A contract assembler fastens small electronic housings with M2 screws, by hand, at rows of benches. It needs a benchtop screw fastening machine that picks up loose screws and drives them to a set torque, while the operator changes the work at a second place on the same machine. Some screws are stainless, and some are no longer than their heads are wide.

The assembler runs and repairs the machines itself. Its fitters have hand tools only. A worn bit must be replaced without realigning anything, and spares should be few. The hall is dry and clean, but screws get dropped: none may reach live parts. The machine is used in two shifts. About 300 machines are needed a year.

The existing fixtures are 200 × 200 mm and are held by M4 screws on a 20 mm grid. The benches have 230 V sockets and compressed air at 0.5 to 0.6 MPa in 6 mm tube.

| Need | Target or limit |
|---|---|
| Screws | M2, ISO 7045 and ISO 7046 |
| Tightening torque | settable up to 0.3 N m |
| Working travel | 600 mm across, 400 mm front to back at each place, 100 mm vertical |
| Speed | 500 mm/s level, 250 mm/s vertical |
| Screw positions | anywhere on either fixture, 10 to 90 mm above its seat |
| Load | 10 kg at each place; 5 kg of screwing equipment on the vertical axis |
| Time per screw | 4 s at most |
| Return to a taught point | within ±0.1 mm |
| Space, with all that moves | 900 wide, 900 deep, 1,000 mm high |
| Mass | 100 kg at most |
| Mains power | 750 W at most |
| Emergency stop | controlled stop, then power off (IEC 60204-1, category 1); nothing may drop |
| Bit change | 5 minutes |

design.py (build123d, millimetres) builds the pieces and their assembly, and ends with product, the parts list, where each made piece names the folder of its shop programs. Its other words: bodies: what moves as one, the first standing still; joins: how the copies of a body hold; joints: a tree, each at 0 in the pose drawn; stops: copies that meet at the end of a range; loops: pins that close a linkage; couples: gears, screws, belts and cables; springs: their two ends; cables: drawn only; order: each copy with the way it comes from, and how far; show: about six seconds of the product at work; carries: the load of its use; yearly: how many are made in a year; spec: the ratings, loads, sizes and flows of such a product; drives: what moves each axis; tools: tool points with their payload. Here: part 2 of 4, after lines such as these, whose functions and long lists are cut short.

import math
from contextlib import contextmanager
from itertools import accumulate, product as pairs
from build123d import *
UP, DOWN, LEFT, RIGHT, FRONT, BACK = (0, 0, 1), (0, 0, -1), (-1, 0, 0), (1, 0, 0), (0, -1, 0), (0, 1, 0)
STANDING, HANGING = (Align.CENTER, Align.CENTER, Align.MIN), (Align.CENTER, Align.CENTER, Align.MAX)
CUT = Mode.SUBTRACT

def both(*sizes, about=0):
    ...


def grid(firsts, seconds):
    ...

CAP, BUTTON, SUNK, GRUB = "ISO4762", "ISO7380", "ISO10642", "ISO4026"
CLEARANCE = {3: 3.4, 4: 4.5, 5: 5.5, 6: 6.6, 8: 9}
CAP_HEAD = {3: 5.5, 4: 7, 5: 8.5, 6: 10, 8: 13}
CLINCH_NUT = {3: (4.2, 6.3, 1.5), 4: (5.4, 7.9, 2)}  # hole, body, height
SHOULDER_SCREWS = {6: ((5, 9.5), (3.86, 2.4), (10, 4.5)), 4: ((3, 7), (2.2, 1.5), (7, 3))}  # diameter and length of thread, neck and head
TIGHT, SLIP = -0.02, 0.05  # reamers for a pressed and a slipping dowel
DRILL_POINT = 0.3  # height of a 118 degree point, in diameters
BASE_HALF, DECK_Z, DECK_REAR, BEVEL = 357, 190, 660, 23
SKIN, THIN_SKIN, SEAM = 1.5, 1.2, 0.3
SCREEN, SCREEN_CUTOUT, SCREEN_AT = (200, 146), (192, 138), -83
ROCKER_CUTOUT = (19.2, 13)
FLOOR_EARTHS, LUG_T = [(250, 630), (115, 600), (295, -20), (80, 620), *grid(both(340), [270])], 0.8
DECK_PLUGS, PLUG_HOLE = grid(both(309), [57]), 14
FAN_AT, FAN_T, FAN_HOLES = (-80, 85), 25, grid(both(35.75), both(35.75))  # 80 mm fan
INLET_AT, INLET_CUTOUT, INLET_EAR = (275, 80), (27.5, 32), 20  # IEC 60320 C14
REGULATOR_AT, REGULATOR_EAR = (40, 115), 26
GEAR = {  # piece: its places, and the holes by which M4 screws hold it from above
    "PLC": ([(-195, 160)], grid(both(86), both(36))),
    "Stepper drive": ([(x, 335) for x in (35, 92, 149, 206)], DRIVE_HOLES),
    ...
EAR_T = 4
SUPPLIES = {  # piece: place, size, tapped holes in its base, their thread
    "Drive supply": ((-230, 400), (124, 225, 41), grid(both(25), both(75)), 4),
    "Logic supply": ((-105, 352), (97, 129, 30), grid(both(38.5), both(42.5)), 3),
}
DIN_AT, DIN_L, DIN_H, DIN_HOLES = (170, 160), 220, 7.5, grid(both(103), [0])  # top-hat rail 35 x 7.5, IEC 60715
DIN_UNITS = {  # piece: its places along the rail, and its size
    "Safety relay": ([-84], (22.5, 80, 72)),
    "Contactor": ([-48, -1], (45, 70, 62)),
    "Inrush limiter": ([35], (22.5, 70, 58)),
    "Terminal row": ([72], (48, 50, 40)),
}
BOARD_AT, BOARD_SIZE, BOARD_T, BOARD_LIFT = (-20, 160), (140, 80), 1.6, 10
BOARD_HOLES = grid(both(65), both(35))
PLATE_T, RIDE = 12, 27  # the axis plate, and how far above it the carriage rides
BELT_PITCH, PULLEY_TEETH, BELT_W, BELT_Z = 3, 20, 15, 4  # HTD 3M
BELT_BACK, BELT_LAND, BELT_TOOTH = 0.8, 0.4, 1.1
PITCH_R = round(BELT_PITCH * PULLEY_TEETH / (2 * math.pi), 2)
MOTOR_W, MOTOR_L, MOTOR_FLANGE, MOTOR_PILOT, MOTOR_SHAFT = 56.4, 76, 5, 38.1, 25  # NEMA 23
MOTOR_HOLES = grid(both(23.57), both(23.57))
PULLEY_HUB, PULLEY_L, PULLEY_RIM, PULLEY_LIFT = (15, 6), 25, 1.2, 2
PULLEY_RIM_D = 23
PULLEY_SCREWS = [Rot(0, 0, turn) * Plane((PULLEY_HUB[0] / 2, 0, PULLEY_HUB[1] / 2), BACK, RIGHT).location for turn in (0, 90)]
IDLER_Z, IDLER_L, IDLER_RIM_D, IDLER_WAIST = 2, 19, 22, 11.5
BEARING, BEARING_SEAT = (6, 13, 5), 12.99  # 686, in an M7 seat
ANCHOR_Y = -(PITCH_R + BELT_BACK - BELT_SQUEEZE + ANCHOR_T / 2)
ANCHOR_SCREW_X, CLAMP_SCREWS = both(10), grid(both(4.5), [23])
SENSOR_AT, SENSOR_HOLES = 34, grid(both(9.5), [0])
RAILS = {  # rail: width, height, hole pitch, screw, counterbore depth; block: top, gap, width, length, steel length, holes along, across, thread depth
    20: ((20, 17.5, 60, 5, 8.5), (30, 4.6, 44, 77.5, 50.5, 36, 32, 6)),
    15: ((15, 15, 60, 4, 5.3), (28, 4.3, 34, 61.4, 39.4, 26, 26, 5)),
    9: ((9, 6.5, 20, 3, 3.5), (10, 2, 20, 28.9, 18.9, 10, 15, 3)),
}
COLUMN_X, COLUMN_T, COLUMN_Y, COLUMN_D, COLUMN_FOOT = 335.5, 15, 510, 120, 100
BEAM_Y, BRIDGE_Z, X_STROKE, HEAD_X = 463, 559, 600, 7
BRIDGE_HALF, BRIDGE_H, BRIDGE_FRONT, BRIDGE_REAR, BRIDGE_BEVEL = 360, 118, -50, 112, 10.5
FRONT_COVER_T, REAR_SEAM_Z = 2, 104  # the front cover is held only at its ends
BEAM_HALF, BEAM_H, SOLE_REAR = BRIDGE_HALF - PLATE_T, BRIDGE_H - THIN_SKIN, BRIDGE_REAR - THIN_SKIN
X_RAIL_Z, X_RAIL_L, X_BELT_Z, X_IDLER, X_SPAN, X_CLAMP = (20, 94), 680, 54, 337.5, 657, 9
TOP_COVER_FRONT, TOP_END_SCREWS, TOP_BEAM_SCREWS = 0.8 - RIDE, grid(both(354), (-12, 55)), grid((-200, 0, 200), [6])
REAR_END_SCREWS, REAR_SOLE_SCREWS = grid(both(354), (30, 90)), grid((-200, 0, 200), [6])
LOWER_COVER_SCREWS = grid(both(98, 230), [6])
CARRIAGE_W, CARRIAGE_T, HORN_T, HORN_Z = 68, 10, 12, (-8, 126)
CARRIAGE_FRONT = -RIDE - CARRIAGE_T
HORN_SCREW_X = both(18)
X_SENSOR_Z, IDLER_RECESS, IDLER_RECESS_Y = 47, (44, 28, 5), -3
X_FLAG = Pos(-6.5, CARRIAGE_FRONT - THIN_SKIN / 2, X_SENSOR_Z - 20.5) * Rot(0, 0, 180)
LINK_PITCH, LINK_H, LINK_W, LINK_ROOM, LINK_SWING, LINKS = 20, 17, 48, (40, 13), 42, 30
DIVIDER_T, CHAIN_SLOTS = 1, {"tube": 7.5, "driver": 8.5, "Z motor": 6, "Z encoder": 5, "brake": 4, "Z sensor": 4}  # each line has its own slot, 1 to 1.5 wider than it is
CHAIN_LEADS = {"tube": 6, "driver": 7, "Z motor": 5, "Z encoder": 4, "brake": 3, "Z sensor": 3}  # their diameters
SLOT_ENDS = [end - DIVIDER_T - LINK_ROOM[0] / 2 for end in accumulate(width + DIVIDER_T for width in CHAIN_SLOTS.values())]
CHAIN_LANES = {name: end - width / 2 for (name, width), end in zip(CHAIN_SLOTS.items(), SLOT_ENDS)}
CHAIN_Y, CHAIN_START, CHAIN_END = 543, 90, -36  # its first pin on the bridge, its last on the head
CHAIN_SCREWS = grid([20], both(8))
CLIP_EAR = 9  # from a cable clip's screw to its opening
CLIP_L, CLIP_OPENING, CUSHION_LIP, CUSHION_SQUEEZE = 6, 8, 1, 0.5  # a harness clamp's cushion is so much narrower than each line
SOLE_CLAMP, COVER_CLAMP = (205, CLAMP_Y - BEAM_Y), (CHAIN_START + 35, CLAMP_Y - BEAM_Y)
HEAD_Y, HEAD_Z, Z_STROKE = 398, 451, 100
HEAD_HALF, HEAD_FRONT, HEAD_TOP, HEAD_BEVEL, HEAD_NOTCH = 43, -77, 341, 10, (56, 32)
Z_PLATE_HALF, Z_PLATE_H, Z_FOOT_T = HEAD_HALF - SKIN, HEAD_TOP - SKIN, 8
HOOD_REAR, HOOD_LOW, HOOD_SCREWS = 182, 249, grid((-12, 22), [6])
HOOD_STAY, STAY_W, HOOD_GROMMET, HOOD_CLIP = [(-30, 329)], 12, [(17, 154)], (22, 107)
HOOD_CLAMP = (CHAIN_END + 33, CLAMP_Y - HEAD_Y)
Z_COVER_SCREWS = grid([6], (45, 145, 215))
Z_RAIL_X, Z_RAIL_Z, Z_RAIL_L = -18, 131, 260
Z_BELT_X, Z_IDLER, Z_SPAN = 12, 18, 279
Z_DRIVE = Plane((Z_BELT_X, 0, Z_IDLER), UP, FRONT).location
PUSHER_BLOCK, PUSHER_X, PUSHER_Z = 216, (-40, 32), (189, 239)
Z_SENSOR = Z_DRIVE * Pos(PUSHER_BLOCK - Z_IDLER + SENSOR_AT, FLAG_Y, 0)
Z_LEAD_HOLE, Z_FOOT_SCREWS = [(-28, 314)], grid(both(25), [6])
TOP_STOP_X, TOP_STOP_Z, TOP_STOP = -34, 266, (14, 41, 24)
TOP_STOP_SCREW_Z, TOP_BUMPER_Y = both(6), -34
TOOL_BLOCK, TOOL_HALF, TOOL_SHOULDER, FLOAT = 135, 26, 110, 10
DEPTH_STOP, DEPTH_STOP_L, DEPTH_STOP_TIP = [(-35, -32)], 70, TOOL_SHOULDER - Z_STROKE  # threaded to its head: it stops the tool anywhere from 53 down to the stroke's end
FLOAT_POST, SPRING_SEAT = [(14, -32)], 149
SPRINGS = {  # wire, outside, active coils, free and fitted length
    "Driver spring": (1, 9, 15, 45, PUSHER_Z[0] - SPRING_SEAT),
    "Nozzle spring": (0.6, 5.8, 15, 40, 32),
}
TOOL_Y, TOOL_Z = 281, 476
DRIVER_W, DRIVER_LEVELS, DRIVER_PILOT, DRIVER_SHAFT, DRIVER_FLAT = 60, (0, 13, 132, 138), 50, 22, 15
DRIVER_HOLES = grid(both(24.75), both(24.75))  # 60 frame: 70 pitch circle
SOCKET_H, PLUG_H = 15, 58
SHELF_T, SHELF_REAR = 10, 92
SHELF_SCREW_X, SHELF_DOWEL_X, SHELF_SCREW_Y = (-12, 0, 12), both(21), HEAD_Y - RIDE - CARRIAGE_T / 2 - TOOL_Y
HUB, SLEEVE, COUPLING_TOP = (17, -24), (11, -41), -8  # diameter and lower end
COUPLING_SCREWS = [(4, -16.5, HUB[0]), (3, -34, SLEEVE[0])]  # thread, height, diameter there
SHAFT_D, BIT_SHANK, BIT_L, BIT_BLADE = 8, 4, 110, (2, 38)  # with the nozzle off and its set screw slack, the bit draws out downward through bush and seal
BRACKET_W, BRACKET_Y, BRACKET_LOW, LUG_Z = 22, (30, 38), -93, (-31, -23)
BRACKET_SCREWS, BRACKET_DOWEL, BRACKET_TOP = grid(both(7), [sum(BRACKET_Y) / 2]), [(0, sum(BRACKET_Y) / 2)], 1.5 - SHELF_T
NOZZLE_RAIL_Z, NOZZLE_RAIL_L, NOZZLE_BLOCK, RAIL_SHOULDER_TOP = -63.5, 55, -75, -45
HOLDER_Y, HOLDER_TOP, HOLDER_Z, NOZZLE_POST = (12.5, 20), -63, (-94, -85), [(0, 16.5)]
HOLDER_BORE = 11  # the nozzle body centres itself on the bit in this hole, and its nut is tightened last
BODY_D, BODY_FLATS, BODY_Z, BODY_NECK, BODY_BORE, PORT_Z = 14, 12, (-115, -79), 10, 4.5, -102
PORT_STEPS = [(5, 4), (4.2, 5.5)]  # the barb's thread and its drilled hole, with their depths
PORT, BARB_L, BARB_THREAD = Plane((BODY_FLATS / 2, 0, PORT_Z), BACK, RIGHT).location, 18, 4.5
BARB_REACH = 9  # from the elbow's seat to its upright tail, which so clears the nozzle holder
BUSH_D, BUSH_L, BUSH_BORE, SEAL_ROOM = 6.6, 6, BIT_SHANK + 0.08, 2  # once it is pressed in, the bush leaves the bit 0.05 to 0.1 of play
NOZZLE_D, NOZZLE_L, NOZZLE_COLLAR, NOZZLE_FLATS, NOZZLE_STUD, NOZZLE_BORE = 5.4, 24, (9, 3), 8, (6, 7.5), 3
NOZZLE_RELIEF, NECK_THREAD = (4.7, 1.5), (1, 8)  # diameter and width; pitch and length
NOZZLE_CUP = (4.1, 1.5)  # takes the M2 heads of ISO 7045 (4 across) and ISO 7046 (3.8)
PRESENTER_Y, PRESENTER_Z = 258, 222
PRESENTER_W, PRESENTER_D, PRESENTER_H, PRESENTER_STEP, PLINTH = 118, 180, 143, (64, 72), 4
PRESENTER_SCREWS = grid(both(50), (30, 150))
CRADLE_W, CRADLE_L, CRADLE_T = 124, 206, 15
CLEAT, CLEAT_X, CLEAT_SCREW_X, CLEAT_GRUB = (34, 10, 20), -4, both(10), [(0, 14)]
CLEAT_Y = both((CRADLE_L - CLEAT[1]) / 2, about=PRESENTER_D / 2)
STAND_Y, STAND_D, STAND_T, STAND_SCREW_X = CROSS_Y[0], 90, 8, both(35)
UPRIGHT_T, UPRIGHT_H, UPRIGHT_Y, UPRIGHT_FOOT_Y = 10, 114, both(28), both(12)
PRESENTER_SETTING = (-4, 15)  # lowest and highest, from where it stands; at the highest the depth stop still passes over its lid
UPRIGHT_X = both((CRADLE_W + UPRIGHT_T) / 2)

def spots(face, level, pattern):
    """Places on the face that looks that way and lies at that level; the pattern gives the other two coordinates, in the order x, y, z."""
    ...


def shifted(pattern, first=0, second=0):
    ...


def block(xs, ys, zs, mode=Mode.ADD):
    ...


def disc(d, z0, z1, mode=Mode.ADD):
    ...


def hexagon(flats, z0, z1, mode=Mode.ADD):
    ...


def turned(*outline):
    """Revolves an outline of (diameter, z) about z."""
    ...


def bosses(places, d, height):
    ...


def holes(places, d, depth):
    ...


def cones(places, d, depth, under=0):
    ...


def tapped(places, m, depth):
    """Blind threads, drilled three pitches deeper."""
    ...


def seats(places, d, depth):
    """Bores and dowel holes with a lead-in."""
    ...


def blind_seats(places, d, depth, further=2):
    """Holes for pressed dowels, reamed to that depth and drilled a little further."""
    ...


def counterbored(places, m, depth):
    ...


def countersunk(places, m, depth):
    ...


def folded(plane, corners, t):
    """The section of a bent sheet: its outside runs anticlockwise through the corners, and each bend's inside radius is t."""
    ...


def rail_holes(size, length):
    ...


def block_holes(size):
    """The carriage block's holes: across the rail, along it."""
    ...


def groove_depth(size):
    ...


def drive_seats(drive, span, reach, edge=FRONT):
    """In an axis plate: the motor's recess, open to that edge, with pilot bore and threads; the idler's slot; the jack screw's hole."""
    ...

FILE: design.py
def top_cover_nuts():
    """Two for the chain's end, one for the harness clamp."""
    return shifted(CHAIN_SCREWS, CHAIN_START, CHAIN_Y - BEAM_Y) + [COVER_CLAMP]


def make_rear_cover():
    """Opens the way to the X motor, the X idler's nut and the harness while the chain stays on"""
    top = REAR_SEAM_Z - SEAM
    with BuildPart() as cover:
        extrude(folded(Plane.YZ, [(0, 0), (0, top), (-10, top)], THIN_SKIN), BEAM_HALF - 0.5, both=True)
        block(both(BRIDGE_HALF), (-THIN_SKIN, 0), (0, top - 3))
        holes(spots(BACK, 0, REAR_END_SCREWS + REAR_SOLE_SCREWS), 5, THIN_SKIN)
    return cover.part


def make_lower_cover():
    """Keeps fingers from the X belt, and leaves only the carriage's slot open"""
    with BuildPart() as cover:
        block(both(COLUMN_X - COLUMN_T / 2 - 1), (TOP_COVER_FRONT, PLATE_T), (-THIN_SKIN, 0))
        block(both(BEAM_HALF), (TOP_COVER_FRONT, COLUMN_Y - COLUMN_D / 2 - BEAM_Y - 1), (-THIN_SKIN, 0))
        fillet(cover.edges().filter_by(Axis.Z), 1)
        holes(spots(UP, 0, LOWER_COVER_SCREWS), CLEARANCE[4], THIN_SKIN)
    return cover.part


def x_block_screws():
    return [p for z in X_RAIL_Z for p in shifted(block_holes(15), 0, z)]


def x_anchor_screws():
    return shifted(grid(ANCHOR_SCREW_X, [X_BELT_Z - ANCHOR_Y]), X_CLAMP)


def make_x_carriage():
    """Its two horns reach over and under the front cover to the Z plate"""
    half, tip = CARRIAGE_W / 2, HEAD_Y + PLATE_T - BEAM_Y
    with BuildPart() as carriage:
        block(both(half), (CARRIAGE_FRONT, -RIDE), HORN_Z)
        for z in HORN_Z:
            block(both(half), (tip, -RIDE), both(HORN_T / 2, about=z))
        with BuildSketch(Plane.XZ.offset(RIDE)):  # room for the home sensor
            with Locations((half, X_SENSOR_Z)):
                SlotOverall(38, 14)
        extrude(amount=CARRIAGE_T, mode=CUT)
        counterbored(spots(FRONT, CARRIAGE_FRONT, x_block_screws() + x_anchor_screws()), 4, CARRIAGE_T)
        holes([X_FLAG * p for p in spots(BACK, 0, CLAMP_SCREWS)], 3, PLATE_T)
        holes(spots(FRONT, tip, grid(HORN_SCREW_X, HORN_Z)), CLEARANCE[5], -RIDE - tip)
        blind_seats(spots(FRONT, tip, grid([0], HORN_Z)), 4, 8)
    return carriage.part


# ======== Head


def make_z_plate():
    horns = [z + BRIDGE_Z - HEAD_Z for z in HORN_Z]
    with BuildPart() as plate:
        block(both(Z_PLATE_HALF), (0, PLATE_T), (0, Z_PLATE_H))
        with BuildSketch(Plane.XZ):  # the size 15 rail lies against the left shoulder
            with Locations((Z_RAIL_X + 0.25, Z_RAIL_Z - 1)):
                RectangleRounded(15.5, Z_RAIL_L + 12, 4.5)
        extrude(amount=-groove_depth(15), mode=CUT)
        holes(spots(FRONT, 0, shifted(grid([Z_RAIL_X], rail_holes(15, Z_RAIL_L)), 0, Z_RAIL_Z)), 4, PLATE_T)
        drive_seats(Z_DRIVE, Z_SPAN, Z_IDLER)
        holes(spots(FRONT, 0, grid(HORN_SCREW_X, horns)), 5, PLATE_T)
        seats(spots(BACK, PLATE_T, grid([0], horns)), 4 + SLIP, PLATE_T)
        holes(spots(FRONT, 0, shifted(x_anchor_screws(), 0, BRIDGE_Z - HEAD_Z)), CLEARANCE[5], PLATE_T)  # the key reaches the X belt's anchor
        holes([Z_SENSOR * Pos(p) for p in SENSOR_HOLES], 3, PLATE_T)
        holes(spots(FRONT, 0, shifted(grid([TOP_STOP_X], TOP_STOP_SCREW_Z), 0, TOP_STOP_Z) + HOOD_STAY + Z_LEAD_HOLE), CLEARANCE[4], PLATE_T)
        tapped(spots(DOWN, 0, Z_FOOT_SCREWS), 4, 10)
        tapped(spots(UP, Z_PLATE_H, HOOD_SCREWS) + spots(LEFT, -Z_PLATE_HALF, Z_COVER_SCREWS) + spots(RIGHT, Z_PLATE_HALF, Z_COVER_SCREWS), 4, 8)
    return plate.part


def make_z_foot():
    """Closes the Z cover from below; its arm holds the depth stop."""
    half, front, arm = Z_PLATE_HALF - 0.5, -20, (-28.5, -39)
    with BuildPart() as foot:
        with BuildSketch() as outline:
            Polygon((-half, PLATE_T), (-half, arm[1]), arm, (arm[0], front), (half, front), (half, PLATE_T), align=None)
            fillet(outline.vertices().sort_by_distance((arm[0], front))[0], 5.5)
        extrude(amount=Z_FOOT_T, dir=DOWN)
        holes(spots(UP, 0, Z_FOOT_SCREWS + [(Z_BELT_X, PLATE_T / 2)]), CLEARANCE[4], Z_FOOT_T)
        holes(spots(UP, 0, DEPTH_STOP), 5, Z_FOOT_T)
    return foot.part


def make_top_stop():
    width, reach, height = TOP_STOP
    with BuildPart() as stop:
        block(both(width / 2), (-reach, 0), both(height / 2))
        tapped(spots(BACK, 0, grid([0], TOP_STOP_SCREW_Z)), 4, 10)
        holes(spots(UP, height / 2, [(0, TOP_BUMPER_Y)]), 4, height)
    return stop.part


def z_anchor_screws():
    return shifted(grid([Z_BELT_X - ANCHOR_Y], ANCHOR_SCREW_X), 0, PUSHER_BLOCK)


def make_pusher():
    """The belt moves it. It lifts the tool plate by the post's head, and pushes it down through the spring"""
    with BuildPart() as pusher:
        block(PUSHER_X, (CARRIAGE_FRONT, -RIDE), PUSHER_Z)
        holes(spots(BACK, -RIDE, shifted(block_holes(15), Z_RAIL_X, PUSHER_BLOCK) + z_anchor_screws()), CLEARANCE[4], CARRIAGE_T)
        seats(spots(UP, PUSHER_Z[1], FLOAT_POST), 6.4, PUSHER_Z[1] - PUSHER_Z[0])
    return pusher.part


def make_tool_plate():
    low, top, left, step = TOOL_Z - HEAD_Z, PUSHER_Z[0] - FLOAT, PUSHER_X[0], 2
    with BuildPart() as plate:
        with BuildSketch(Plane.XZ.offset(RIDE)) as outline:
            nooks = [(step, SPRING_SEAT), (-TOOL_HALF, TOOL_SHOULDER)]
            Polygon((-TOOL_HALF, low), (TOOL_HALF, low), (TOOL_HALF, SPRING_SEAT), nooks[0], (step, top), (left, top), (left, TOOL_SHOULDER), nooks[1], align=None)
            fillet([outline.vertices().sort_by_distance(nook)[0] for nook in nooks], 5.5)
        extrude(amount=CARRIAGE_T, dir=FRONT)
        holes(spots(BACK, -RIDE, shifted(block_holes(15), Z_RAIL_X, TOOL_BLOCK)), CLEARANCE[4], CARRIAGE_T)
        tapped(spots(UP, SPRING_SEAT, FLOAT_POST) + spots(DOWN, low, grid(SHELF_SCREW_X, [-RIDE - CARRIAGE_T / 2])), 5, 12)
        blind_seats(spots(DOWN, low, grid(SHELF_DOWEL_X, [-RIDE - CARRIAGE_T / 2])), 4, 8)
    return plate.part


def head_outline(rear):
    """The Z cover seen from above, anticlockwise."""
    right = [(HEAD_HALF - HEAD_BEVEL, HEAD_FRONT), (HEAD_HALF, HEAD_FRONT + HEAD_BEVEL), (HEAD_HALF, rear)]
    return [(-x, y) for x, y in right[::-1]] + right


def make_z_cover():
    with BuildPart() as cover:
        extrude(folded(Plane.XY.offset(-Z_FOOT_T), head_outline(PLATE_T), SKIN), Z_FOOT_T + Z_PLATE_H - SEAM, dir=UP)
        block(both(HEAD_NOTCH[0] / 2), both(5, about=HEAD_FRONT), (-Z_FOOT_T, HEAD_NOTCH[1]), CUT)
        holes(spots(RIGHT, HEAD_HALF, Z_COVER_SCREWS), CLEARANCE[4], 2 * HEAD_HALF)
    return cover.part


def make_hood():
    """Covers the Z motor and carries the chain's end; its tongue is the Z cover's lid"""
    relief, front = 2 * SKIN + 0.5, PLATE_T + SEAM
    with BuildPart() as hood:
        sides = [(HEAD_HALF, HOOD_LOW), (HEAD_HALF, HEAD_TOP), (-HEAD_HALF, HEAD_TOP), (-HEAD_HALF, HOOD_LOW)]
        extrude(folded(Plane.XZ.offset(-front), sides, SKIN), HOOD_REAR - relief - front, dir=BACK)
        extrude(folded(Plane.YZ, [(HOOD_REAR, HOOD_LOW), (HOOD_REAR, HEAD_TOP), (0, HEAD_TOP)], SKIN), HEAD_HALF - relief, both=True)
        with BuildSketch(Plane.XY.offset(Z_PLATE_H)):
            Polygon(*head_outline(front - 2), align=None)
        extrude(amount=SKIN, dir=UP)
        holes(spots(UP, HEAD_TOP, HOOD_SCREWS) + spots(BACK, HOOD_REAR, HOOD_STAY), CLEARANCE[4], SKIN)
        holes(spots(UP, HEAD_TOP, hood_nuts()), CLINCH_NUT[3][0], SKIN)
        holes(spots(UP, HEAD_TOP, HOOD_GROMMET), 26, SKIN)
    return hood.part


def hood_nuts():
    """Two for the chain's end, one for the harness clamp, one for the cable clip."""
    return shifted(CHAIN_SCREWS, CHAIN_END, CHAIN_Y - HEAD_Y) + [HOOD_CLAMP, HOOD_CLIP]


def make_hood_stay():
    length = HOOD_REAR - SKIN - PLATE_T
    with BuildPart() as stay:
        block(both(STAY_W / 2), (0, length), both(STAY_W / 2))
        tapped(spots(FRONT, 0, [(0, 0)]) + spots(BACK, length, [(0, 0)]), 4, 10)
    return stay.part


# ======== Tool


def make_shelf():
    half, neck = DRIVER_W / 2, BRACKET_Y[1]
    with BuildPart() as shelf:
        with BuildSketch() as outline:
            right = [(half - 4, -half), (half, 4 - half), (half, neck - 4), (TOOL_HALF, neck), (TOOL_HALF, SHELF_REAR)]
            Polygon(*right, *[(-x, y) for x, y in right[::-1]], align=None)
            fillet([outline.vertices().sort_by_distance((x, neck))[0] for x in both(TOOL_HALF)], 7)
        extrude(amount=SHELF_T, dir=DOWN)
        seats([Pos()], DRIVER_PILOT + 0.1, 3.5)
        holes([Pos()], HUB[0] + 2, SHELF_T)
        holes(spots(UP, 0, DRIVER_HOLES), CLEARANCE[4], SHELF_T)
        with BuildSketch(Plane.XY.offset(BRACKET_TOP)):  # this pocket squares the nozzle bracket, and a dowel centres it
            with Locations(*BRACKET_DOWEL):
                RectangleRounded(BRACKET_W + 8, BRACKET_Y[1] - BRACKET_Y[0] + SLIP, 3.5)
        extrude(amount=-SHELF_T, mode=CUT)
        seats(spots(DOWN, BRACKET_TOP, BRACKET_DOWEL) + spots(UP, 0, grid(SHELF_DOWEL_X, [SHELF_SCREW_Y])), 4 + SLIP, SHELF_T)
        counterbored(spots(UP, 0, BRACKET_SCREWS), 4, SHELF_T)
        holes(spots(UP, 0, grid(SHELF_SCREW_X, [SHELF_SCREW_Y])), CLEARANCE[5], SHELF_T)
    return shelf.part


def coupling_outline():
    """From the bit's end up."""
    return [(SLEEVE[0] - 2, SLEEVE[1]), (SLEEVE[0], SLEEVE[1] + 1), (SLEEVE[0], HUB[1]), (HUB[0] - 1, HUB[1]), (HUB[0], HUB[1] + 0.5), (HUB[0], COUPLING_TOP)]


def make_coupling():
    with BuildPart() as coupling:
        turned((0, SLEEVE[1]), *coupling_outline(), (0, COUPLING_TOP))
        seats(spots(UP, COUPLING_TOP, [(0, 0)]), SHAFT_D, DRIVER_SHAFT + COUPLING_TOP)
        seats(spots(DOWN, SLEEVE[1], [(0, 0)]), BIT_SHANK, -SLEEVE[1])
        for m, z, d in COUPLING_SCREWS:
            holes(spots(RIGHT, d / 2, [(0, z)]), m, d / 2)
    return coupling.part


def make_nozzle_bracket():
    width = both(BRACKET_W / 2)
    with BuildPart() as bracket:
        block(width, BRACKET_Y, (BRACKET_LOW, BRACKET_TOP))
        block((width[0], -RAILS[9][0][0] / 2), (BRACKET_Y[0] - 1, BRACKET_Y[0]), (BRACKET_LOW, RAIL_SHOULDER_TOP))  # the size 9 rail lies against this shoulder
        block(width, (HOLDER_Y[0], BRACKET_Y[0]), LUG_Z)
        holes(spots(BACK, BRACKET_Y[1], shifted(grid([0], rail_holes(9, NOZZLE_RAIL_L)), 0, NOZZLE_RAIL_Z)), 3, BRACKET_Y[1] - BRACKET_Y[0])
        seats(spots(UP, LUG_Z[1], NOZZLE_POST), 4.3, LUG_Z[1] - LUG_Z[0])
        tapped(spots(UP, BRACKET_TOP, BRACKET_SCREWS), 4, 11)
        blind_seats(spots(UP, BRACKET_TOP, BRACKET_DOWEL), 4, 8)
    return bracket.part


def make_nozzle_holder():
    width = both(BRACKET_W / 2)
    with BuildPart() as holder:
        block(width, (-BRACKET_W / 2, HOLDER_Y[1]), HOLDER_Z)
        block(width, HOLDER_Y, (HOLDER_Z[1], HOLDER_TOP))
        seats(spots(DOWN, HOLDER_Z[0], [(0, 0)]), HOLDER_BORE, HOLDER_Z[1] - HOLDER_Z[0])
        holes(spots(BACK, HOLDER_Y[1], shifted(block_holes(9), 0, NOZZLE_BLOCK)), CLEARANCE[3], HOLDER_Y[1] - HOLDER_Y[0])
        tapped(spots(UP, HOLDER_TOP, NOZZLE_POST), 3, 8)
    return holder.part


def body_outlines():
    """The nozzle body's threaded neck from the top down, and its barrel from the nozzle's seat up."""
    low, top = BODY_Z
    neck = [(BODY_NECK - 1.4, top), (BODY_NECK, top - 0.7), (BODY_NECK, HOLDER_Z[0]), (BODY_D, HOLDER_Z[0])]
    return neck, [(BODY_D - 4, low), (BODY_D, low + 2)]


def make_nozzle_body():
    neck, barrel = body_outlines()
    with BuildPart() as body:
        turned((BODY_BORE, BODY_Z[0]), *barrel, *neck[::-1], (BODY_BORE, BODY_Z[1]))
        seats(spots(UP, BODY_Z[1], [(0, 0)]), BUSH_D, BUSH_L + SEAL_ROOM)
        tapped(spots(DOWN, BODY_Z[0], [(0, 0)]), NOZZLE_STUD[0], NOZZLE_STUD[1] + 1.5)
        for hand in both(1):  # flats for the spanner and the hose barb
            block((hand * BODY_FLATS / 2, hand * BODY_D), both(BODY_D), BODY_Z, CUT)
        for d, depth in PORT_STEPS:
            holes([PORT], d, depth)
        cones([PORT], d, DRILL_POINT * d, depth)
    return body.part


def bush_outline():
    """From its leading end up; it is 0.03 tight in the nozzle body."""
    return [(BUSH_D - 0.3, -BUSH_L), (BUSH_D + 0.03, 0.5 - BUSH_L), (BUSH_D + 0.03, 0)]


def make_guide_bush():
    with BuildPart() as bush:
        turned((BUSH_BORE, -BUSH_L), *bush_outline(), (BUSH_BORE, 0))
        seats([Pos()], BUSH_BORE, BUSH_L)
    return bush.part


def nozzle_outlines():
    """The tube from its tip up, and the stud from its end down, each as far as the collar's rim."""
    (collar, collar_t), (stud, stud_l) = NOZZLE_COLLAR, NOZZLE_STUD
    tube = [(NOZZLE_D, -NOZZLE_L), (NOZZLE_D, -collar_t - 1), (collar, -collar_t), (collar, 0)]
    return tube, [(stud - 1.2, stud_l), (stud, stud_l - 0.6), (stud, 0), (collar, 0)]


def make_nozzle():
    tube, stud = nozzle_outlines()
    with BuildPart() as nozzle:
        turned((NOZZLE_BORE, -NOZZLE_L), *tube, *stud[-2::-1], (NOZZLE_BORE, NOZZLE_STUD[1]))
        relief_d, relief_w = NOZZLE_RELIEF
        add(make_ring(relief_d, NOZZLE_COLLAR[0], relief_w), mode=CUT)
        seats(spots(DOWN, -NOZZLE_L, [(0, 0)]), *NOZZLE_CUP)
        for hand in both(1):  # flats for the spanner
            block((hand * NOZZLE_FLATS / 2, hand * NOZZLE_FLATS), both(NOZZLE_FLATS), (-NOZZLE_L, 0), CUT)
    return nozzle.part


def coil(name):
    wire, outside, coils, free, fitted = SPRINGS[name]
    with BuildPart() as spring:
        disc(outside, 0, fitted)
        disc(outside - 2 * wire, 0, fitted, CUT)
    return spring.part


def make_driver_spring():
    return coil("Driver spring")


def make_nozzle_spring():
    return coil("Nozzle spring")


# ======== Presenter stand


def make_stand_foot():
    with BuildPart() as foot:
        Box(CRADLE_W + 2 * UPRIGHT_T, STAND_D, STAND_T, align=STANDING)
        holes(spots(UP, STAND_T, grid(STAND_SCREW_X, [0])), CLEARANCE[6], STAND_T)
        counterbored(spots(DOWN, 0, grid(UPRIGHT_X, UPRIGHT_FOOT_Y)), 4, STAND_T)
    return foot.part


def make_upright():
    low, high = (PRESENTER_Z - CRADLE_T / 2 - DECK_Z - STAND_T + rise for rise in PRESENTER_SETTING)
    with BuildPart() as upright:
        Box(UPRIGHT_T, STAND_D, UPRIGHT_H, align=STANDING)
        chamfer(upright.edges().filter_by(Axis.X).group_by(Axis.Z)[-1], 5)
        with BuildSketch(Plane.YZ):  # in these slots the presenter is set to the work's height, and 1 mm either way under the bit's path
            with Locations(*grid(UPRIGHT_Y, [(low + high) / 2])):
                SlotOverall(high - low + 5, CLEARANCE[5] + 2, rotation=90)
        extrude(amount=UPRIGHT_T, both=True, mode=CUT)
        tapped(spots(DOWN, 0, grid([0], UPRIGHT_FOOT_Y)), 4, 10)
    return upright.part


def cradle_screws():
    return shifted(grid(UPRIGHT_Y, [-CRADLE_T / 2]), STAND_Y - PRESENTER_Y)


def make_cradle():
    with BuildPart() as cradle:
        with BuildSketch():
            with Locations((0, PRESENTER_D / 2)):
                RectangleRounded(CRADLE_W, CRADLE_L, 2)
                RectangleRounded(CRADLE_W - 44, CRADLE_L - 50, 10, mode=CUT)
        extrude(amount=-CRADLE_T)
        holes(spots(UP, 0, PRESENTER_SCREWS), CLEARANCE[4], CRADLE_T)
        tapped(spots(UP, 0, shifted(grid(CLEAT_SCREW_X, CLEAT_Y), CLEAT_X)), 3, 9)
        for face in (LEFT, RIGHT):
            tapped(spots(face, face[0] * CRADLE_W / 2, cradle_screws()), 5, 12)
    return cradle.part


def make_cleat():
    with BuildPart() as cleat:
        Box(*CLEAT, align=STANDING)
        fillet(cleat.edges().filter_by(Axis.Z), 2)
        counterbored(spots(UP, CLEAT[2], grid(CLEAT_SCREW_X, [0])), 3, CLEAT[2])
        holes(spots(FRONT, -CLEAT[1] / 2, CLEAT_GRUB), 4, CLEAT[1])
    return cleat.part


def make_interface_board():
    with BuildPart() as board:
        Box(*BOARD_SIZE, BOARD_T, align=STANDING)
        holes(spots(DOWN, 0, BOARD_HOLES), 3.2, BOARD_T)
    return board.part


# ======== Standard parts


def make_screw(kind, m, length):
    tip = [(0, -length), (0.76 * m, -length), (m, 0.12 * m - length)]
    head = {
        CAP: [(m, 0), (CAP_HEAD[m], 0), (CAP_HEAD[m], 0.9 * m), (0.9 * CAP_HEAD[m], m)],
        BUTTON: [(m, 0), (1.9 * m, 0), (1.9 * m, 0.1 * m), (1.55 * m, 0.35 * m), (0.85 * m, 0.55 * m)],
        SUNK: [(m, -0.62 * m), (2.24 * m, 0)],
        GRUB: [(m, 0)],
    }[kind]
    top = head[-1][1]
    with BuildPart() as screw:
        turned(*tip, *head, (0, top))
        hexagon({CAP: 0.8, BUTTON: 0.62, SUNK: 0.62, GRUB: 0.5}[kind] * m, top - 0.45 * m, top, CUT)
    return screw.part


def make_bolt(m, length, flats, height):
    with BuildPart() as bolt:
        turned((0, -length), (0.76 * m, -length), (m, 0.12 * m - length), (m, 0), (0, 0))
        hexagon(flats, 0, height)
    return bolt.part


def make_shoulder_screw(d, length):
    """Its shoulder stands on z = 0."""
    (m, thread_l), (neck, neck_l), (head_d, head_h) = SHOULDER_SCREWS[d]
    with BuildPart() as screw:
        turned((0, -thread_l), (m, -thread_l), (m, -neck_l), (neck, -neck_l), (neck, 0), (d, 0), (d, length), (head_d, length), (head_d, length + head_h), (0, length + head_h))
        hexagon(d / 2, length + head_h / 2, length + head_h, CUT)
    return screw.part


def make_nut(m, flats, height):
    with BuildPart() as nut:
        hexagon(flats, 0, height)
        disc(m, 0, height, CUT)
    return nut.part


def make_insert_nut(m, flats, height, overall):
    """Locks by its nylon ring."""
    with BuildPart() as nut:
        add(make_nut(m, flats, height))
        turned((m, height), (0.94 * flats, height), (0.8 * flats, overall), (m, overall))
    return nut.part


def make_clinch_nut(m):
    shank, body, height = CLINCH_NUT[m]
    with BuildPart() as nut:
        turned((m, -0.9), (shank, -0.9), (shank, 0), (body, 0), (body, height), (m, height))
    return nut.part


def make_earth_stud():
    with BuildPart() as pin:
        turned((0, 0), (4, 0), (4, 9.5), (3.1, 10), (0, 10))
    return pin.part


def make_board_standoff():
    with BuildPart() as standoff:
        hexagon(5.5, 0, BOARD_LIFT)
        disc(3, -6, 0)
        disc(3, BOARD_LIFT - 6, BOARD_LIFT, CUT)
    return standoff.part


def make_dowel(d, length):
    with BuildPart() as dowel:
        disc(d, 0, length)
        chamfer(dowel.edges().filter_by(GeomType.CIRCLE), 0.1 * d)
    return dowel.part


def make_ring(bore, outside, height):
    with BuildPart() as ring:
        disc(outside, 0, height)
        disc(bore, 0, height, CUT)
    return ring.part


def make_o_ring(bore, cord):
    with BuildPart() as ring:
        Torus((bore + cord) / 2, cord / 2)
    return ring.part


def make_grommet(hole, t):
    with BuildPart() as grommet:
        turned((hole - 4, -t - 1.2), (hole + 4, -t - 1.2), (hole + 4, -t), (hole, -t), (hole, 0), (hole + 4, 0), (hole + 4, 1.2), (hole - 4, 1.2))
    return grommet.part


def make_buffer(d, height, m, stud):
    """A rubber foot or bumper on a stud."""
    with BuildPart() as buffer:
        turned((0, -stud), (m, -stud), (m, 0), (d, 0), (0.85 * d, height), (0, height))
    return buffer.part


def make_hole_plug():
    with BuildPart() as plug:
        barb = [(PLUG_HOLE - 1.6, -6), (PLUG_HOLE - 0.6, -6), (PLUG_HOLE + 0.7, -SKIN - 0.4), (PLUG_HOLE + 0.7, -SKIN), (PLUG_HOLE, -SKIN)]
        turned((0, 0), (PLUG_HOLE - 1.6, 0), *barb, (PLUG_HOLE, 0), (18, 0), (17, 1.5), (13, 1.5), (12, 0.6), (0, 0.6))
        with PolarLocations(0, 3, angular_range=180):  # slits make the prongs
            Box(20, 2, 6, align=HANGING, mode=CUT)
    return plug.part


def make_earth_lug():
    with BuildPart() as lug:
        disc(8, 0, LUG_T)
        block((0, 8), both(2), (0, LUG_T))
        block((8, 16), both(2), (0, 4))
        disc(4.3, 0, LUG_T, CUT)
    return lug.part


# ======== Bought drive parts


def rail_section(size, play=0):
    width, height = RAILS[size][0][:2]
    half, waist = width / 2 + play, 0.38 * width + play
    right = [(half, 0), (half, 0.45 * height), (waist, 0.58 * height), (waist, 0.68 * height), (half, 0.8 * height), (half, height + play)]
    with BuildSketch(Plane.YZ) as section:
        Polygon(*right, *[(-y, z) for y, z in right[::-1]], align=None)
    return section.sketch


def make_rail(size, length):
    width, height, pitch, m, sink = RAILS[size][0]
    with BuildPart() as rail:
        extrude(rail_section(size), length / 2, both=True)
        mouths = spots(UP, height, grid(rail_holes(size, length), [0]))
        holes(mouths, m + 0.5, height)
        holes(mouths, CAP_HEAD[m] + 0.5, sink)
    return rail.part


def make_rail_block(size):
    top, gap, width, length, steel, along, across, depth = RAILS[size][1]
    with BuildPart() as carriage:
        block(both(steel / 2), both(width / 2), (gap, top))
        block(both(length / 2), both(width / 2 - 0.5), (gap, top - 1))  # end caps with their wipers
        extrude(rail_section(size, 0.1), length, both=True, mode=CUT)
        holes(spots(UP, top, [(x, y) for y, x in block_holes(size)]), RAILS[size][0][3], depth)
    return carriage.part


def motor_section(top, length, plug_z):
    """A length of a 57 frame motor, with room for the screws at its corners and a keyed plug toward -x."""
    with BuildPart() as body:
        block(both(MOTOR_W / 2), both(MOTOR_W / 2), (top - length, top))
        with BuildSketch(Plane.XY.offset(top)):
            with GridLocations(MOTOR_W, MOTOR_W, 2, 2):
                RectangleRounded(19, 19, 4.8)
        extrude(amount=-length, mode=CUT)
        block((-MOTOR_W / 2 - 3, 0), both(7), both(4, about=plug_z))
    return body.part

def make_stepper():
    with BuildPart() as motor:
        Box(MOTOR_W, MOTOR_W, MOTOR_FLANGE, align=HANGING)
        fillet(motor.edges().filter_by(Axis.Z), 4)
        add(motor_section(-MOTOR_FLANGE, MOTOR_L - MOTOR_FLANGE, 8 - MOTOR_L))
        disc(MOTOR_PILOT, 0, 1.6)
        disc(8.1, -20, 1.6, CUT)
        holes(spots(UP, 0, MOTOR_HOLES), 5.1, MOTOR_FLANGE)
    return motor.part


def make_motor_tail(length):
    """The encoder or the brake on a motor's tail."""
    return motor_section(0, length, -length / 2)


def make_shaft(length, flat):
    """An 8 mm shaft with a flat toward +x."""
    with BuildPart() as shaft:
        turned((0, -19.9), (8, -19.9), (8, length - 0.5), (7, length), (0, length))
        block((3.5, 5), both(4), (length - flat, length), CUT)
    return shaft.part


def toothed_wheel(rim_d, low, top):
    """HTD 3M grooves between two flanges."""
    radius = PITCH_R - BELT_LAND
    with BuildSketch(Plane.XY.offset(low)) as teeth:
        Circle(radius)
        with PolarLocations(radius, PULLEY_TEETH, 180 / PULLEY_TEETH):
            Rectangle(2 * BELT_TOOTH + 0.2, 1.9, mode=CUT)
    extrude(teeth.sketch, top - low)
    disc(rim_d, low, low + PULLEY_RIM)
    disc(rim_d, top - PULLEY_RIM, top)


def make_idler():
    with BuildPart() as idler:
        toothed_wheel(IDLER_RIM_D, 0, IDLER_L)
        disc(IDLER_WAIST, 0, IDLER_L, CUT)
        seats(spots(DOWN, 0, [(0, 0)]) + spots(UP, IDLER_L, [(0, 0)]), BEARING_SEAT, BEARING[2])
    return idler.part


def make_pulley():
    hub, hub_l = PULLEY_HUB
    with BuildPart() as pulley:
        toothed_wheel(PULLEY_RIM_D, hub_l, PULLEY_L)
        disc(hub, 0, hub_l)
        seats(spots(DOWN, 0, [(0, 0)]), 8, PULLEY_L)
        holes(PULLEY_SCREWS, 4, hub / 2 - 3)
    return pulley.part


def make_belt(span):
    """Endless, round the idler at the origin and the pulley at x = span."""
    half_loop = span + BELT_PITCH * PULLEY_TEETH / 2

    def at(along, inward):
        turn, r = max(along - span, 0) / PITCH_R, PITCH_R - inward
        return min(along, span) + r * math.sin(turn), -r * math.cos(turn)

    tooth = [(-0.9, BELT_LAND), (-0.5, BELT_LAND + BELT_TOOTH), (0.5, BELT_LAND + BELT_TOOTH), (0.9, BELT_LAND)]
    half = [at((k + 0.5) * BELT_PITCH + along, inward) for k in range(round(half_loop / BELT_PITCH)) for along, inward in tooth]
    with BuildPart() as belt:
        with BuildSketch(Plane.XY.offset(BELT_Z)):
            with Locations((span / 2, 0)):
                SlotCenterToCenter(span, 2 * (PITCH_R + BELT_BACK))
            Polygon(*half, *[(span - x, -y) for x, y in half], align=None, mode=CUT)
        extrude(amount=BELT_W)
    return belt.part


def make_sensor():
    """A slotted photo sensor; its lead leaves toward +x."""
    with BuildPart() as sensor:
        block(both(13), both(3.2), (0, 3))
        block(both(3.2), both(6.7), (0, 22))
        block(both(4), both(2.5), (13, 22), CUT)
        holes(spots(UP, 3, SENSOR_HOLES), 3.2, 3)
    return sensor.part


def chain_cheeks(x, reach, outer):
    """A pair of side plates round the pivot at x: outer ones with holes, or inner ones with pins."""
    seam, nose, notch = (LINK_W + LINK_ROOM[0]) / 4, LINK_H / 2 - 1.5, LINK_H * math.sin(math.radians(LINK_SWING))
    y0, y1 = (seam + 0.15, LINK_W / 2) if outer else (LINK_ROOM[0] / 2, seam - 0.15)
    with BuildPart() as cheeks:
        with BuildSketch(Plane.XZ.offset(y0)):
            with Locations((x, 0)):
                Circle(nose)
                with Locations((reach / 2, 0)):
                    Rectangle(abs(reach), LINK_H)
                with Locations((math.copysign(LINK_PITCH, reach), 0)):  # the next link turns here; its shoulders stop it straight and fully bent
                    Circle(nose + 0.3, mode=CUT)
                    Rectangle(notch, LINK_H, align=(Align.CENTER, Align.MAX), mode=CUT)
        extrude(amount=y1 - y0)
        if outer:
            holes(spots(FRONT, -y1, [(x, 0)]), 5.4, y1 - y0)
        else:
            bosses(spots(FRONT, -y1, [(x, 0)]), 5, 1.5)
        mirror(about=Plane.XZ)
    return cheeks.part


def make_chain_link():
    reach, middle = LINK_PITCH - 0.05, LINK_PITCH / 2
    with BuildPart() as link:
        block(both(0.8, about=middle), both(LINK_W / 2), both(LINK_H / 2))
        block(both(4, about=middle), both(LINK_ROOM[0] / 2 - 0.2), both(LINK_H / 2))
        block((0, LINK_PITCH), both(LINK_ROOM[0] / 2), both(LINK_ROOM[1] / 2), CUT)
        for y in SLOT_ENDS[:-1]:
            block(both(4, about=middle), (y, y + DIVIDER_T), both(LINK_H / 2))
        add(chain_cheeks(0, reach, True))
        add(chain_cheeks(LINK_PITCH, -reach, False))
    return link.part


def make_chain_end(outer):
    with BuildPart() as end:
        block((9.2, 28), both(LINK_W / 2), both(LINK_H / 2))
        block((0, 28), both(LINK_ROOM[0] / 2), (-6, LINK_H), CUT)
        add(chain_cheeks(0, 10, outer))
        countersunk(spots(UP, -6, CHAIN_SCREWS), 3, 2.5)
    return end.part


# ======== Bought tool parts


def driver_section(k):
    with BuildPart() as body:
        block(both(DRIVER_W / 2), both(DRIVER_W / 2), DRIVER_LEVELS[k : k + 2])
        chamfer(body.edges().filter_by(Axis.Z), 3)
    return body.part


def make_driver_flange():
    with BuildPart() as flange:
        add(driver_section(0))
        disc(DRIVER_PILOT, -3, 0)
        disc(8.1, -3, DRIVER_LEVELS[1], CUT)
        holes(spots(DOWN, 0, DRIVER_HOLES), 4, 11.5)
    return flange.part


def make_driver_housing():
    with BuildPart() as housing:
        add(driver_section(1))
        disc(8.1, 0, 20, CUT)
    return housing.part


def make_driver_cap():
    return driver_section(2)


def make_driver_socket():
    with BuildPart() as socket:
        turned((0, 0), (15, 0), (15, 4), (19, 4), (19, SOCKET_H - 1), (17, SOCKET_H), (12, SOCKET_H), (12, 7), (0, 7))
        with Locations((0, 0, 9)), PolarLocations(9.7, 12):  # the coupling ring's grip
            Cylinder(0.8, 8, mode=CUT)
    return socket.part


def make_driver_plug():
    with BuildPart() as plug:
        turned((0, 7 - SOCKET_H), (12, 7 - SOCKET_H), (12, 0), (15, 0), (15, 8), (18, 9), (18, 14), (17, 15), (17, 30), (13, 33), (11, PLUG_H), (0, PLUG_H))
    return plug.part


def make_bit():
    """Its shank's end lies on z = 0."""
    blade, blade_l = BIT_BLADE
    with BuildPart() as bit:
        turned((0, -BIT_L), (0.6, -BIT_L), (blade, 1.5 - BIT_L), (blade, blade_l - BIT_L), (BIT_SHANK, blade_l + 2 - BIT_L), (BIT_SHANK, -0.4), (BIT_SHANK - 0.8, 0), (0, 0))
        block((1.5, 3), both(2), (-16, -8), CUT)
        with Locations((0, 0, -BIT_L)), GridLocations(1.4, 1.4, 2, 2):  # the cross point
            Box(1, 1, 6, mode=CUT)
    return bit.part


def make_hose_barb():
    """An elbow: it is screwed in along z, and its tail points along y."""
    with BuildPart() as tail:
        ridges = [(d, BARB_L - back) for back in (10.5, 7, 3.5) for d in (4, 4.8)]
        turned((0, 0), (4, 0), *ridges, (3.8, BARB_L), (0, BARB_L))
    mouth = spots(BACK, BARB_L, [(0, BARB_REACH)])
    with BuildPart() as barb:
        disc(5, -BARB_THREAD, 0)
        block(both(4), both(4), (0, BARB_REACH + 4))
        add(mouth[0] * Pos(0, 0, -BARB_L) * tail.part)
        disc(2.8, -BARB_THREAD, BARB_REACH + 1, CUT)
        holes(mouth, 2.5, BARB_L + 1)
    return barb.part


def make_vacuum_filter():
    with BuildPart() as body:
        half = [(10, 0), (10, 2), (16, 3), (18, 6), (18, 10), (15, 11), (15, 13), (16, 13)]
        turned((4, 0), *half, *[(d, 54 - z) for d, z in half[::-1]], (4, 54))
    return body.part


def make_cable_tie(length, width):
    with BuildPart() as tie:
        with BuildSketch():
            SlotOverall(length + 2.4, width + 2.4)
            with Locations((length / 2 + 2, 0)):
                Rectangle(4, 4)
            SlotOverall(length, width, mode=CUT)
        extrude(amount=1.8, both=True)
    return tie.part


def make_cable_clip(width):
    """The leads pass along x; its screw is at the origin."""
    far = CLIP_EAR + width
    with BuildPart() as clip:
        block(both(4), (-5, far + 2), (0, 2))
        block(both(CLIP_L / 2), (CLIP_EAR - 2, far + 2), (0, 14))
        fillet(clip.edges().filter_by(Axis.X).group_by(Axis.Z)[-1], 2)
        block(both(4), (CLIP_EAR, far), both(CLIP_OPENING / 2, about=LINK_H / 2), CUT)
        holes(spots(UP, 2, [(0, 0)]), CLEARANCE[3], 2)
    return clip.part


def make_clamp_cushion():
    """The screw draws the harness clamp's two ears together, and shuts this slit cushion on the lines."""
    middle = Plane((0, CLIP_EAR + LINK_ROOM[0] / 2, LINK_H / 2), BACK, RIGHT)
    with BuildPart() as cushion:
        with Locations(middle):
            Box(LINK_ROOM[0], CLIP_OPENING, CLIP_L)
            with Locations(*[(0, 0, z) for z in both((CLIP_L + CUSHION_LIP) / 2)]):  # lips keep it in the clamp
                Box(LINK_ROOM[0] + 2 * CUSHION_LIP, CLIP_OPENING + 2 * CUSHION_LIP, CUSHION_LIP)
        with BuildSketch(middle):
            for name, d in CHAIN_LEADS.items():
                with Locations((CHAIN_LANES[name], 0)):
                    Circle((d - CUSHION_SQUEEZE) / 2)
        extrude(amount=CLIP_L, both=True, mode=CUT)
    return cushion.part


# ======== Screw presenter


def make_presenter_case():
    step_y, step_z = PRESENTER_STEP
    with BuildPart() as case:
        with BuildSketch(Plane.YZ):
            top = [(PRESENTER_D, PRESENTER_H), (step_y + 6, PRESENTER_H), (step_y, PRESENTER_H - 6), (step_y, step_z), (0, step_z)]
            Polygon((0, PLINTH), (PRESENTER_D, PLINTH), *top, align=None)
        extrude(amount=PRESENTER_W / 2, both=True)
        fillet(case.edges().filter_by(Axis.Z).group_by(Axis.Y)[0], 2)
        block(both(15), (0, 10), (42, step_z), CUT)  # window to the index disc's bearer
        block((-7, 18), (step_y, step_y + 25), (step_z, step_z + 17), CUT)  # the track comes out here
        block((26, 34), (step_y, step_y + 4), (step_z + 12, step_z + 22), CUT)  # brush adjuster
        bosses(spots(FRONT, step_y + 4, [(30, step_z + 18)]), 5, 3)
        bosses(spots(FRONT, step_y, [(25, step_z + 5)]), 7, 2)  # the track's lock screw
        block((-50, -25), (step_y, step_y + 0.8), (118, 135), CUT)  # blank panel
        for x in both(34):  # the eyes' holders
            block(both(2.5, about=x), (3, 17), (step_z, step_z + 5))
        holes(spots(DOWN, PLINTH, PRESENTER_SCREWS), 4, 8)
    return case.part


def make_presenter_plinth():
    with BuildPart() as plinth:
        block(both(PRESENTER_W / 2 - 1), (1, PRESENTER_D - 1), (0, PLINTH))
        holes(spots(DOWN, 0, PRESENTER_SCREWS), CLEARANCE[4], PLINTH)
    return plinth.part


def make_presenter_lid():
    with BuildPart() as lid:
        block(both(PRESENTER_W / 2 - 2), (PRESENTER_STEP[0] + 8, PRESENTER_D - 2), (0, 3))
        fillet(lid.edges().filter_by(Axis.Z), 5)
        block((30, 50), (PRESENTER_STEP[0] + 12, PRESENTER_STEP[0] + 22), (3, 6))
    return lid.part


def make_presenter_station():
    """The bearer, the notched index disc, the track's end and the brush; the pick-up point lies under the bit's path."""
    step_y, step_z = PRESENTER_STEP
    with BuildPart() as station:
        block(both(14), (4, 10), (43, step_z))
        block(both(5), (4, 8), (55, step_z - 2), CUT)
        bosses(spots(FRONT, 4, grid(both(9.5), (48, 60))), 5.5, 2.5)
        block(both(23), (-1, step_y), (step_z, step_z + 2))
        with BuildSketch(Plane((0, TOOL_Y - PRESENTER_Y + 12, step_z + 2))):
            Circle(14)
            with PolarLocations(13.5, 4):
                SlotOverall(5.2, 2.2, mode=CUT)
        extrude(amount=2)
        for x in both(2):
            block(both(0.9, about=x), (step_y - 14, step_y + 25), (step_z, step_z + 6))
        block((8, 16), (step_y - 2, step_y + 20), (step_z, step_z + 13))
        bosses(spots(FRONT, step_y - 1, [(14, step_z + 13)]), 7, 3)  # the brush's screw
    return station.part


def make_presenter_eye():
    with BuildPart() as eye:
        Box(8, 14, 5, align=STANDING)
        chamfer(eye.edges().group_by(Axis.Z)[-1], 1)
    return eye.part


def make_presenter_keypad():
    with BuildPart() as keypad:
        with BuildSketch():
            RectangleRounded(43, 34, 2.5)
            with Locations((0, 7)):
                Rectangle(30, 15, mode=CUT)
        extrude(amount=1)
    return keypad.part


def make_pane(width, height, thickness):
    with BuildPart() as pane:
        Box(width, height, thickness, align=STANDING)
    return pane.part


def make_cap(d, height):
    with BuildPart() as cap:
        disc(d, 0, height)
        chamfer(cap.edges().group_by(Axis.Z)[-1], 0.5)
    return cap.part


def make_presenter_screw():
    with BuildPart() as head:
        turned((0, 0), (9, 0), (9, 1), (6, 2.4), (0, 2.4))
        with Locations((0, 0, 2.4)), PolarLocations(0, 2, 45, 180):
            Box(5, 1, 2.6, mode=CUT)
    return head.part


# ======== Controls. Each seats on its panel at z = 0 and faces +z.


def make_screen_case():
    with BuildPart() as case:
        with BuildSketch():
            RectangleRounded(*SCREEN, 4)
        extrude(amount=6)
        chamfer(case.edges().group_by(Axis.Z)[-1], 1.5)
        block(both(SCREEN[0] / 2), both(49, about=-1), (5.5, 6), CUT)
        block(both(77.5), both(43.5, about=-1), (4, 6), CUT)
        block(both(SCREEN_CUTOUT[0] / 2 - 0.4), both(SCREEN_CUTOUT[1] / 2 - 0.4), (-26, 0))
        for x, y in screen_clamps():
            block(both(5, about=x), both(3, about=y), (-14, -10), CUT)
    return case.part


def screen_clamps():
    return grid(both(60), both(SCREEN_CUTOUT[1] / 2 - 0.4))


def make_screen_clamp():
    """Hooks into the screen's case; its screw bears on the panel's back."""
    with BuildPart() as clamp:
        block(both(5), (-3, 7), (-14, -10))
        with Locations((0, 4, 0)):
            disc(4, -16, -SKIN)
    return clamp.part


def make_button_body():
    with BuildPart() as body:
        turned((0, -37), (18, -37), (18, -16), (22, -16), (22, 0), (25, 0), (25, 1), (22.5, 2.2), (19.5, 2.2), (19.5, 0), (20.5, 0), (20.5, -1), (0, -1))
    return body.part


def make_button_lens():
    with BuildPart() as lens:
        turned((0, -1), (20.5, -1), (20.5, 0), (19.5, 0), (19.5, 2.2), (15, 2.2), (15, 1.4), (13, 1.4), (13, 2.2), (12, 2.6), (0, 2.6))
    return lens.part


def make_stop_body():
    with BuildPart() as body:
        turned((0, -20), (20, -20), (20, -13), (22, -13), (22, 0), (29.5, 0), (29.5, 9), (27, 11), (0, 11))
    return body.part


def make_stop_head():
    with BuildPart() as head:
        turned((0, 11), (22, 11), (22, 17), (38, 20), (41, 21), (41, 28), (37, 31), (20, 32), (19, 31.3), (0, 31.3))
        with Locations((0, 0, 24.5)), PolarLocations(21.4, 18):
            Cylinder(1.5, 7, mode=CUT)
    return head.part


def make_stop_contacts():
    with BuildPart() as contacts:
        block(both(19), both(10), (-47, -20))
        disc(26, -22, -14)  # its collar is clamped on the button's neck
        disc(20, -20, -14, CUT)
        block(both(19), both(0.4), (-47, -24), CUT)
    return contacts.part


def make_port(ear, mouth, opening):
    """A panel socket that is screwed on from the front."""
    with BuildPart() as port:
        with BuildSketch(Plane.XY.offset(-SKIN)):
            SlotCenterToCenter(2 * ear, 7.5)
        extrude(amount=-6)
        block(both(mouth[0] / 2 + 1), both(6), (-24, -SKIN))
        block(both(mouth[0] / 2), both(mouth[1] / 2), (-SKIN, 1))
        block(both(opening[0] / 2), both(opening[1] / 2), (-8, 1), CUT)
        block(both(opening[0] / 2 - 1), (0, opening[1] / 2 - 0.6), (-8, 0.5))
        holes(spots(UP, -SKIN, grid(both(ear), [0])), 3, 6)
    return port.part


def make_rocker_housing():
    width, height = ROCKER_CUTOUT
    with BuildPart() as housing:
        Box(21, 15, 2, align=STANDING)
        Box(width - 0.2, height - 0.2, 20, align=HANGING)
        block(both(width / 2 + 0.5), both(2.5), (-SKIN - 1.5, -SKIN))  # spring catches
        for x in both(width / 2 - 1.5):
            block(both(0.5, about=x), both(height), (-12, 0), CUT)
        block(both(7.5), both(5), (0, 2), CUT)
    return housing.part


def make_rocker():
    with BuildPart() as rocker:
        with BuildSketch(Plane.XZ):
            Polygon((-7.5, 0), (7.5, 0), (7.5, 2.5), (0, 3), (-7.5, 5), align=None)
        extrude(amount=5, both=True)
    return rocker.part


def make_mains_inlet():
    with BuildPart() as inlet:
        with BuildSketch():
            RectangleRounded(31, 36, 2)
            SlotCenterToCenter(2 * INLET_EAR, 10)
        extrude(amount=3)
        Box(INLET_CUTOUT[0] - 0.7, INLET_CUTOUT[1] - 0.7, 24, align=HANGING)
        block(both(12), (-3, 13), (-14, 3), CUT)
        for x, y in ((-7, 3), (0, 7), (7, 3)):
            block(both(1, about=x), both(2, about=y), (-14, -1))
        block(both(11), (-14, -7), (2, 3), CUT)  # fuse drawer
        holes(spots(UP, 3, grid(both(INLET_EAR), [0])), CLEARANCE[3], 3)
    return inlet.part


def make_fan():
    with BuildPart() as fan:
        with BuildSketch():
            RectangleRounded(80, 80, 4)
            Circle(38, mode=CUT)
        extrude(amount=FAN_T)
        disc(35, 0, FAN_T - 2)
        with PolarLocations(0, 2, 0, 180):
            Box(78, 4, 3, align=STANDING)
        with Locations((0, 0, 14)), PolarLocations(26, 7):
            Box(20, 18, 1.2, rotation=(45, 0, 0))
        holes(spots(DOWN, 0, FAN_HOLES), 4.3, FAN_T)
    return fan.part


# ======== Bought electrics and air parts inside the base


def make_supply(name):
    at, (width, length, height), pattern, m = SUPPLIES[name]
    with BuildPart() as supply:
        Box(width, length, height, align=STANDING)
        block(both(width / 2 - 2), (-length / 2, 15 - length / 2), (20, height), CUT)
        block(both(width / 2), (-length / 2, 15 - length / 2), (27, 28.5))  # terminal cover
        bosses(spots(UP, 20, grid([9.5 * k for k in range(-3, 4)], [7 - length / 2])), 6, 2)  # terminal screws
        with Locations((0, 10, height)), GridLocations(10, length / 3, 8, 2):
            Box(4, length / 4, 3, mode=CUT)
        holes(spots(DOWN, 0, pattern), m, 5)
    return supply.part


def ears(name, width, length):
    """The foot by which a unit is screwed to the electric plate."""
    block(both(width / 2), both(length / 2), (0, EAR_T))
    holes(spots(DOWN, 0, GEAR[name][1]), CLEARANCE[4], EAR_T)


def make_plc():
    with BuildPart() as plc:
        ears("PLC", 182, 90)
        Box(160, 90, 34, align=STANDING)
        Box(160, 60, 60, align=STANDING)
        holes(spots(UP, 34, grid(range(-72, 73, 8), both(38))), 5, 3)  # the upper tier of its terminal screws
    return plc.part


def make_drive(name, width):
    with BuildPart() as drive:
        ears(name, width, 138)
        Box(width, 118, 76, align=STANDING)
        with Locations(*[(width / 2, 0, z) for z in range(12, 72, 8)]):  # cooling fins
            Box(12, 118, 4, mode=CUT)
        for z in (25, 57):  # plugs: power and pulses in front, motor and encoder behind
            block(both(5, about=-8), both(67), both(12, about=z))
    return drive.part


def make_mains_filter():
    with BuildPart() as body:
        ears("Mains filter", 86, 14)
        Box(64, 40, 29, align=STANDING)
    return body.part


def make_din_rail():
    with BuildPart() as rail:
        block(both(DIN_L / 2), both(13.5), (0, DIN_H))
        block(both(DIN_L / 2), both(17.5), (DIN_H - 1, DIN_H))
        block(both(DIN_L / 2), both(12.5), (1, DIN_H), CUT)
        holes(spots(DOWN, 0, DIN_HOLES), CLEARANCE[4], 1)
    return rail.part


def make_din_unit(name):
    """It lies on the top-hat rail at z = 0, and its two catches snap under the rail's lips."""
    width, length, height = DIN_UNITS[name][1]
    with BuildPart() as unit:
        Box(width, length, 0.65 * height, align=STANDING)
        Box(width, length - 24, height, align=STANDING)
        for hand in both(1):
            block(both(width / 2), (hand * 17.5, hand * 19), (-2.5, 0))
            block(both(width / 2), (hand * 17, hand * 19), (-2.5, -1))
        with Locations((0, 0, 0.65 * height)), GridLocations(7, length - 12, int(width // 7), 2):
            Cylinder(2.2, 6, mode=CUT)
    return unit.part


def air_ports(places):
    """Push-in fittings for 6 mm tube."""
    bosses(places, 11, 10)
    holes([p * Pos(0, 0, 10) for p in places], 4, 10)


def make_air_manifold():
    with BuildPart() as manifold:
        ears("Air manifold", 38, 28)
        Box(18, 18, 26, align=STANDING)
        air_ports([p for face in (LEFT, RIGHT, FRONT, BACK) for p in spots(face, 9 * sum(face), [(0, 18)])])
    return manifold.part


def make_solenoid_valve():
    with BuildPart() as valve:
        ears("Solenoid valve", 44, 14)
        Box(22, 44, 28, align=STANDING)
        block(both(11), both(14), (28, 58))  # coil and plug
        air_ports(spots(FRONT, -22, [(0, 18)]) + spots(BACK, 22, [(0, 18)]))
    return valve.part


def make_ejector():
    with BuildPart() as ejector:
        ears("Ejector", 44, 14)
        Box(20, 60, 30, align=STANDING)
        block(both(10), (-30, -5), (30, 45))  # vacuum switch
        bosses(spots(FRONT, -30, [(0, 16)]), 14, 18)  # silencer
        air_ports(spots(BACK, 30, [(0, 18)]) + spots(UP, 30, [(0, 15)]))
    return ejector.part


def make_regulator():
    """A filter regulator with its gauge; the outlet goes through the panel."""
    with BuildPart() as regulator:
        block(both(REGULATOR_EAR + 6), both(8), (0, 8))
        block(both(20), both(18), (0, 40))
        bosses(spots(BACK, 18, [(0, 22)]), 28, 34)
        bosses(spots(FRONT, -18, [(0, 22)]), 32, 58)
        disc(30, 40, 50)
        air_ports(spots(DOWN, 0, [(0, 0)]) + spots(RIGHT, 20, [(0, 24)]))
        holes(spots(DOWN, 0, grid(both(REGULATOR_EAR), [0])), 4, 8)
    return regulator.part


def make_air_outlet():
    with BuildPart() as outlet:
        hexagon(14, 0, 7)
        disc(11, 7, 14)
        disc(10, -14, 0)
        disc(6, 4, 14, CUT)
        disc(4, -14, 4, CUT)
    return outlet.part


def make_outlet_plug():
    with BuildPart() as plug:
        turned((0, 4), (6, 4), (6, 14), (8, 14), (7.5, 40), (5.5, 66), (3, 68), (0, 68))
    return plug.part


# ======== Putting it together: every copy with its place, its body and its step
# Set screws, shoulder screws, and the screws of rails, idlers and all that moves go in with medium thread locker; only the bit's set screw goes in dry.
# Clinch nuts and earth studs are pressed in before their sheets are coated, earlier than the order has them

PLACES, BODIES, JOINS, JOINTS, COUPLES, DRIVES, SCREWS, ORDER = {}, {"frame": []}, [], [], [], [], {}, []
SCREW_NAMES = {CAP: "Cap screw", BUTTON: "Button screw", SUNK: "Countersunk screw", GRUB: "Set screw"}


def point(frame, *p):
    return [round(c, 3) for c in (frame * Pos(*p)).position]


def heading(frame, way=UP):
    return [round(c, 5) for c in (frame * Pos(way)).position - frame.position]


def fit(name, places, body="frame"):
    """Adds copies of a piece to a body, and gives their names."""
    copies = []
    for place in places if isinstance(places, list) else [places]:
        PLACES.setdefault(name, []).append(place)
        copies.append(f"{name}-{len(PLACES[name])}")
    BODIES.setdefault(body, []).extend(copies)
    return copies
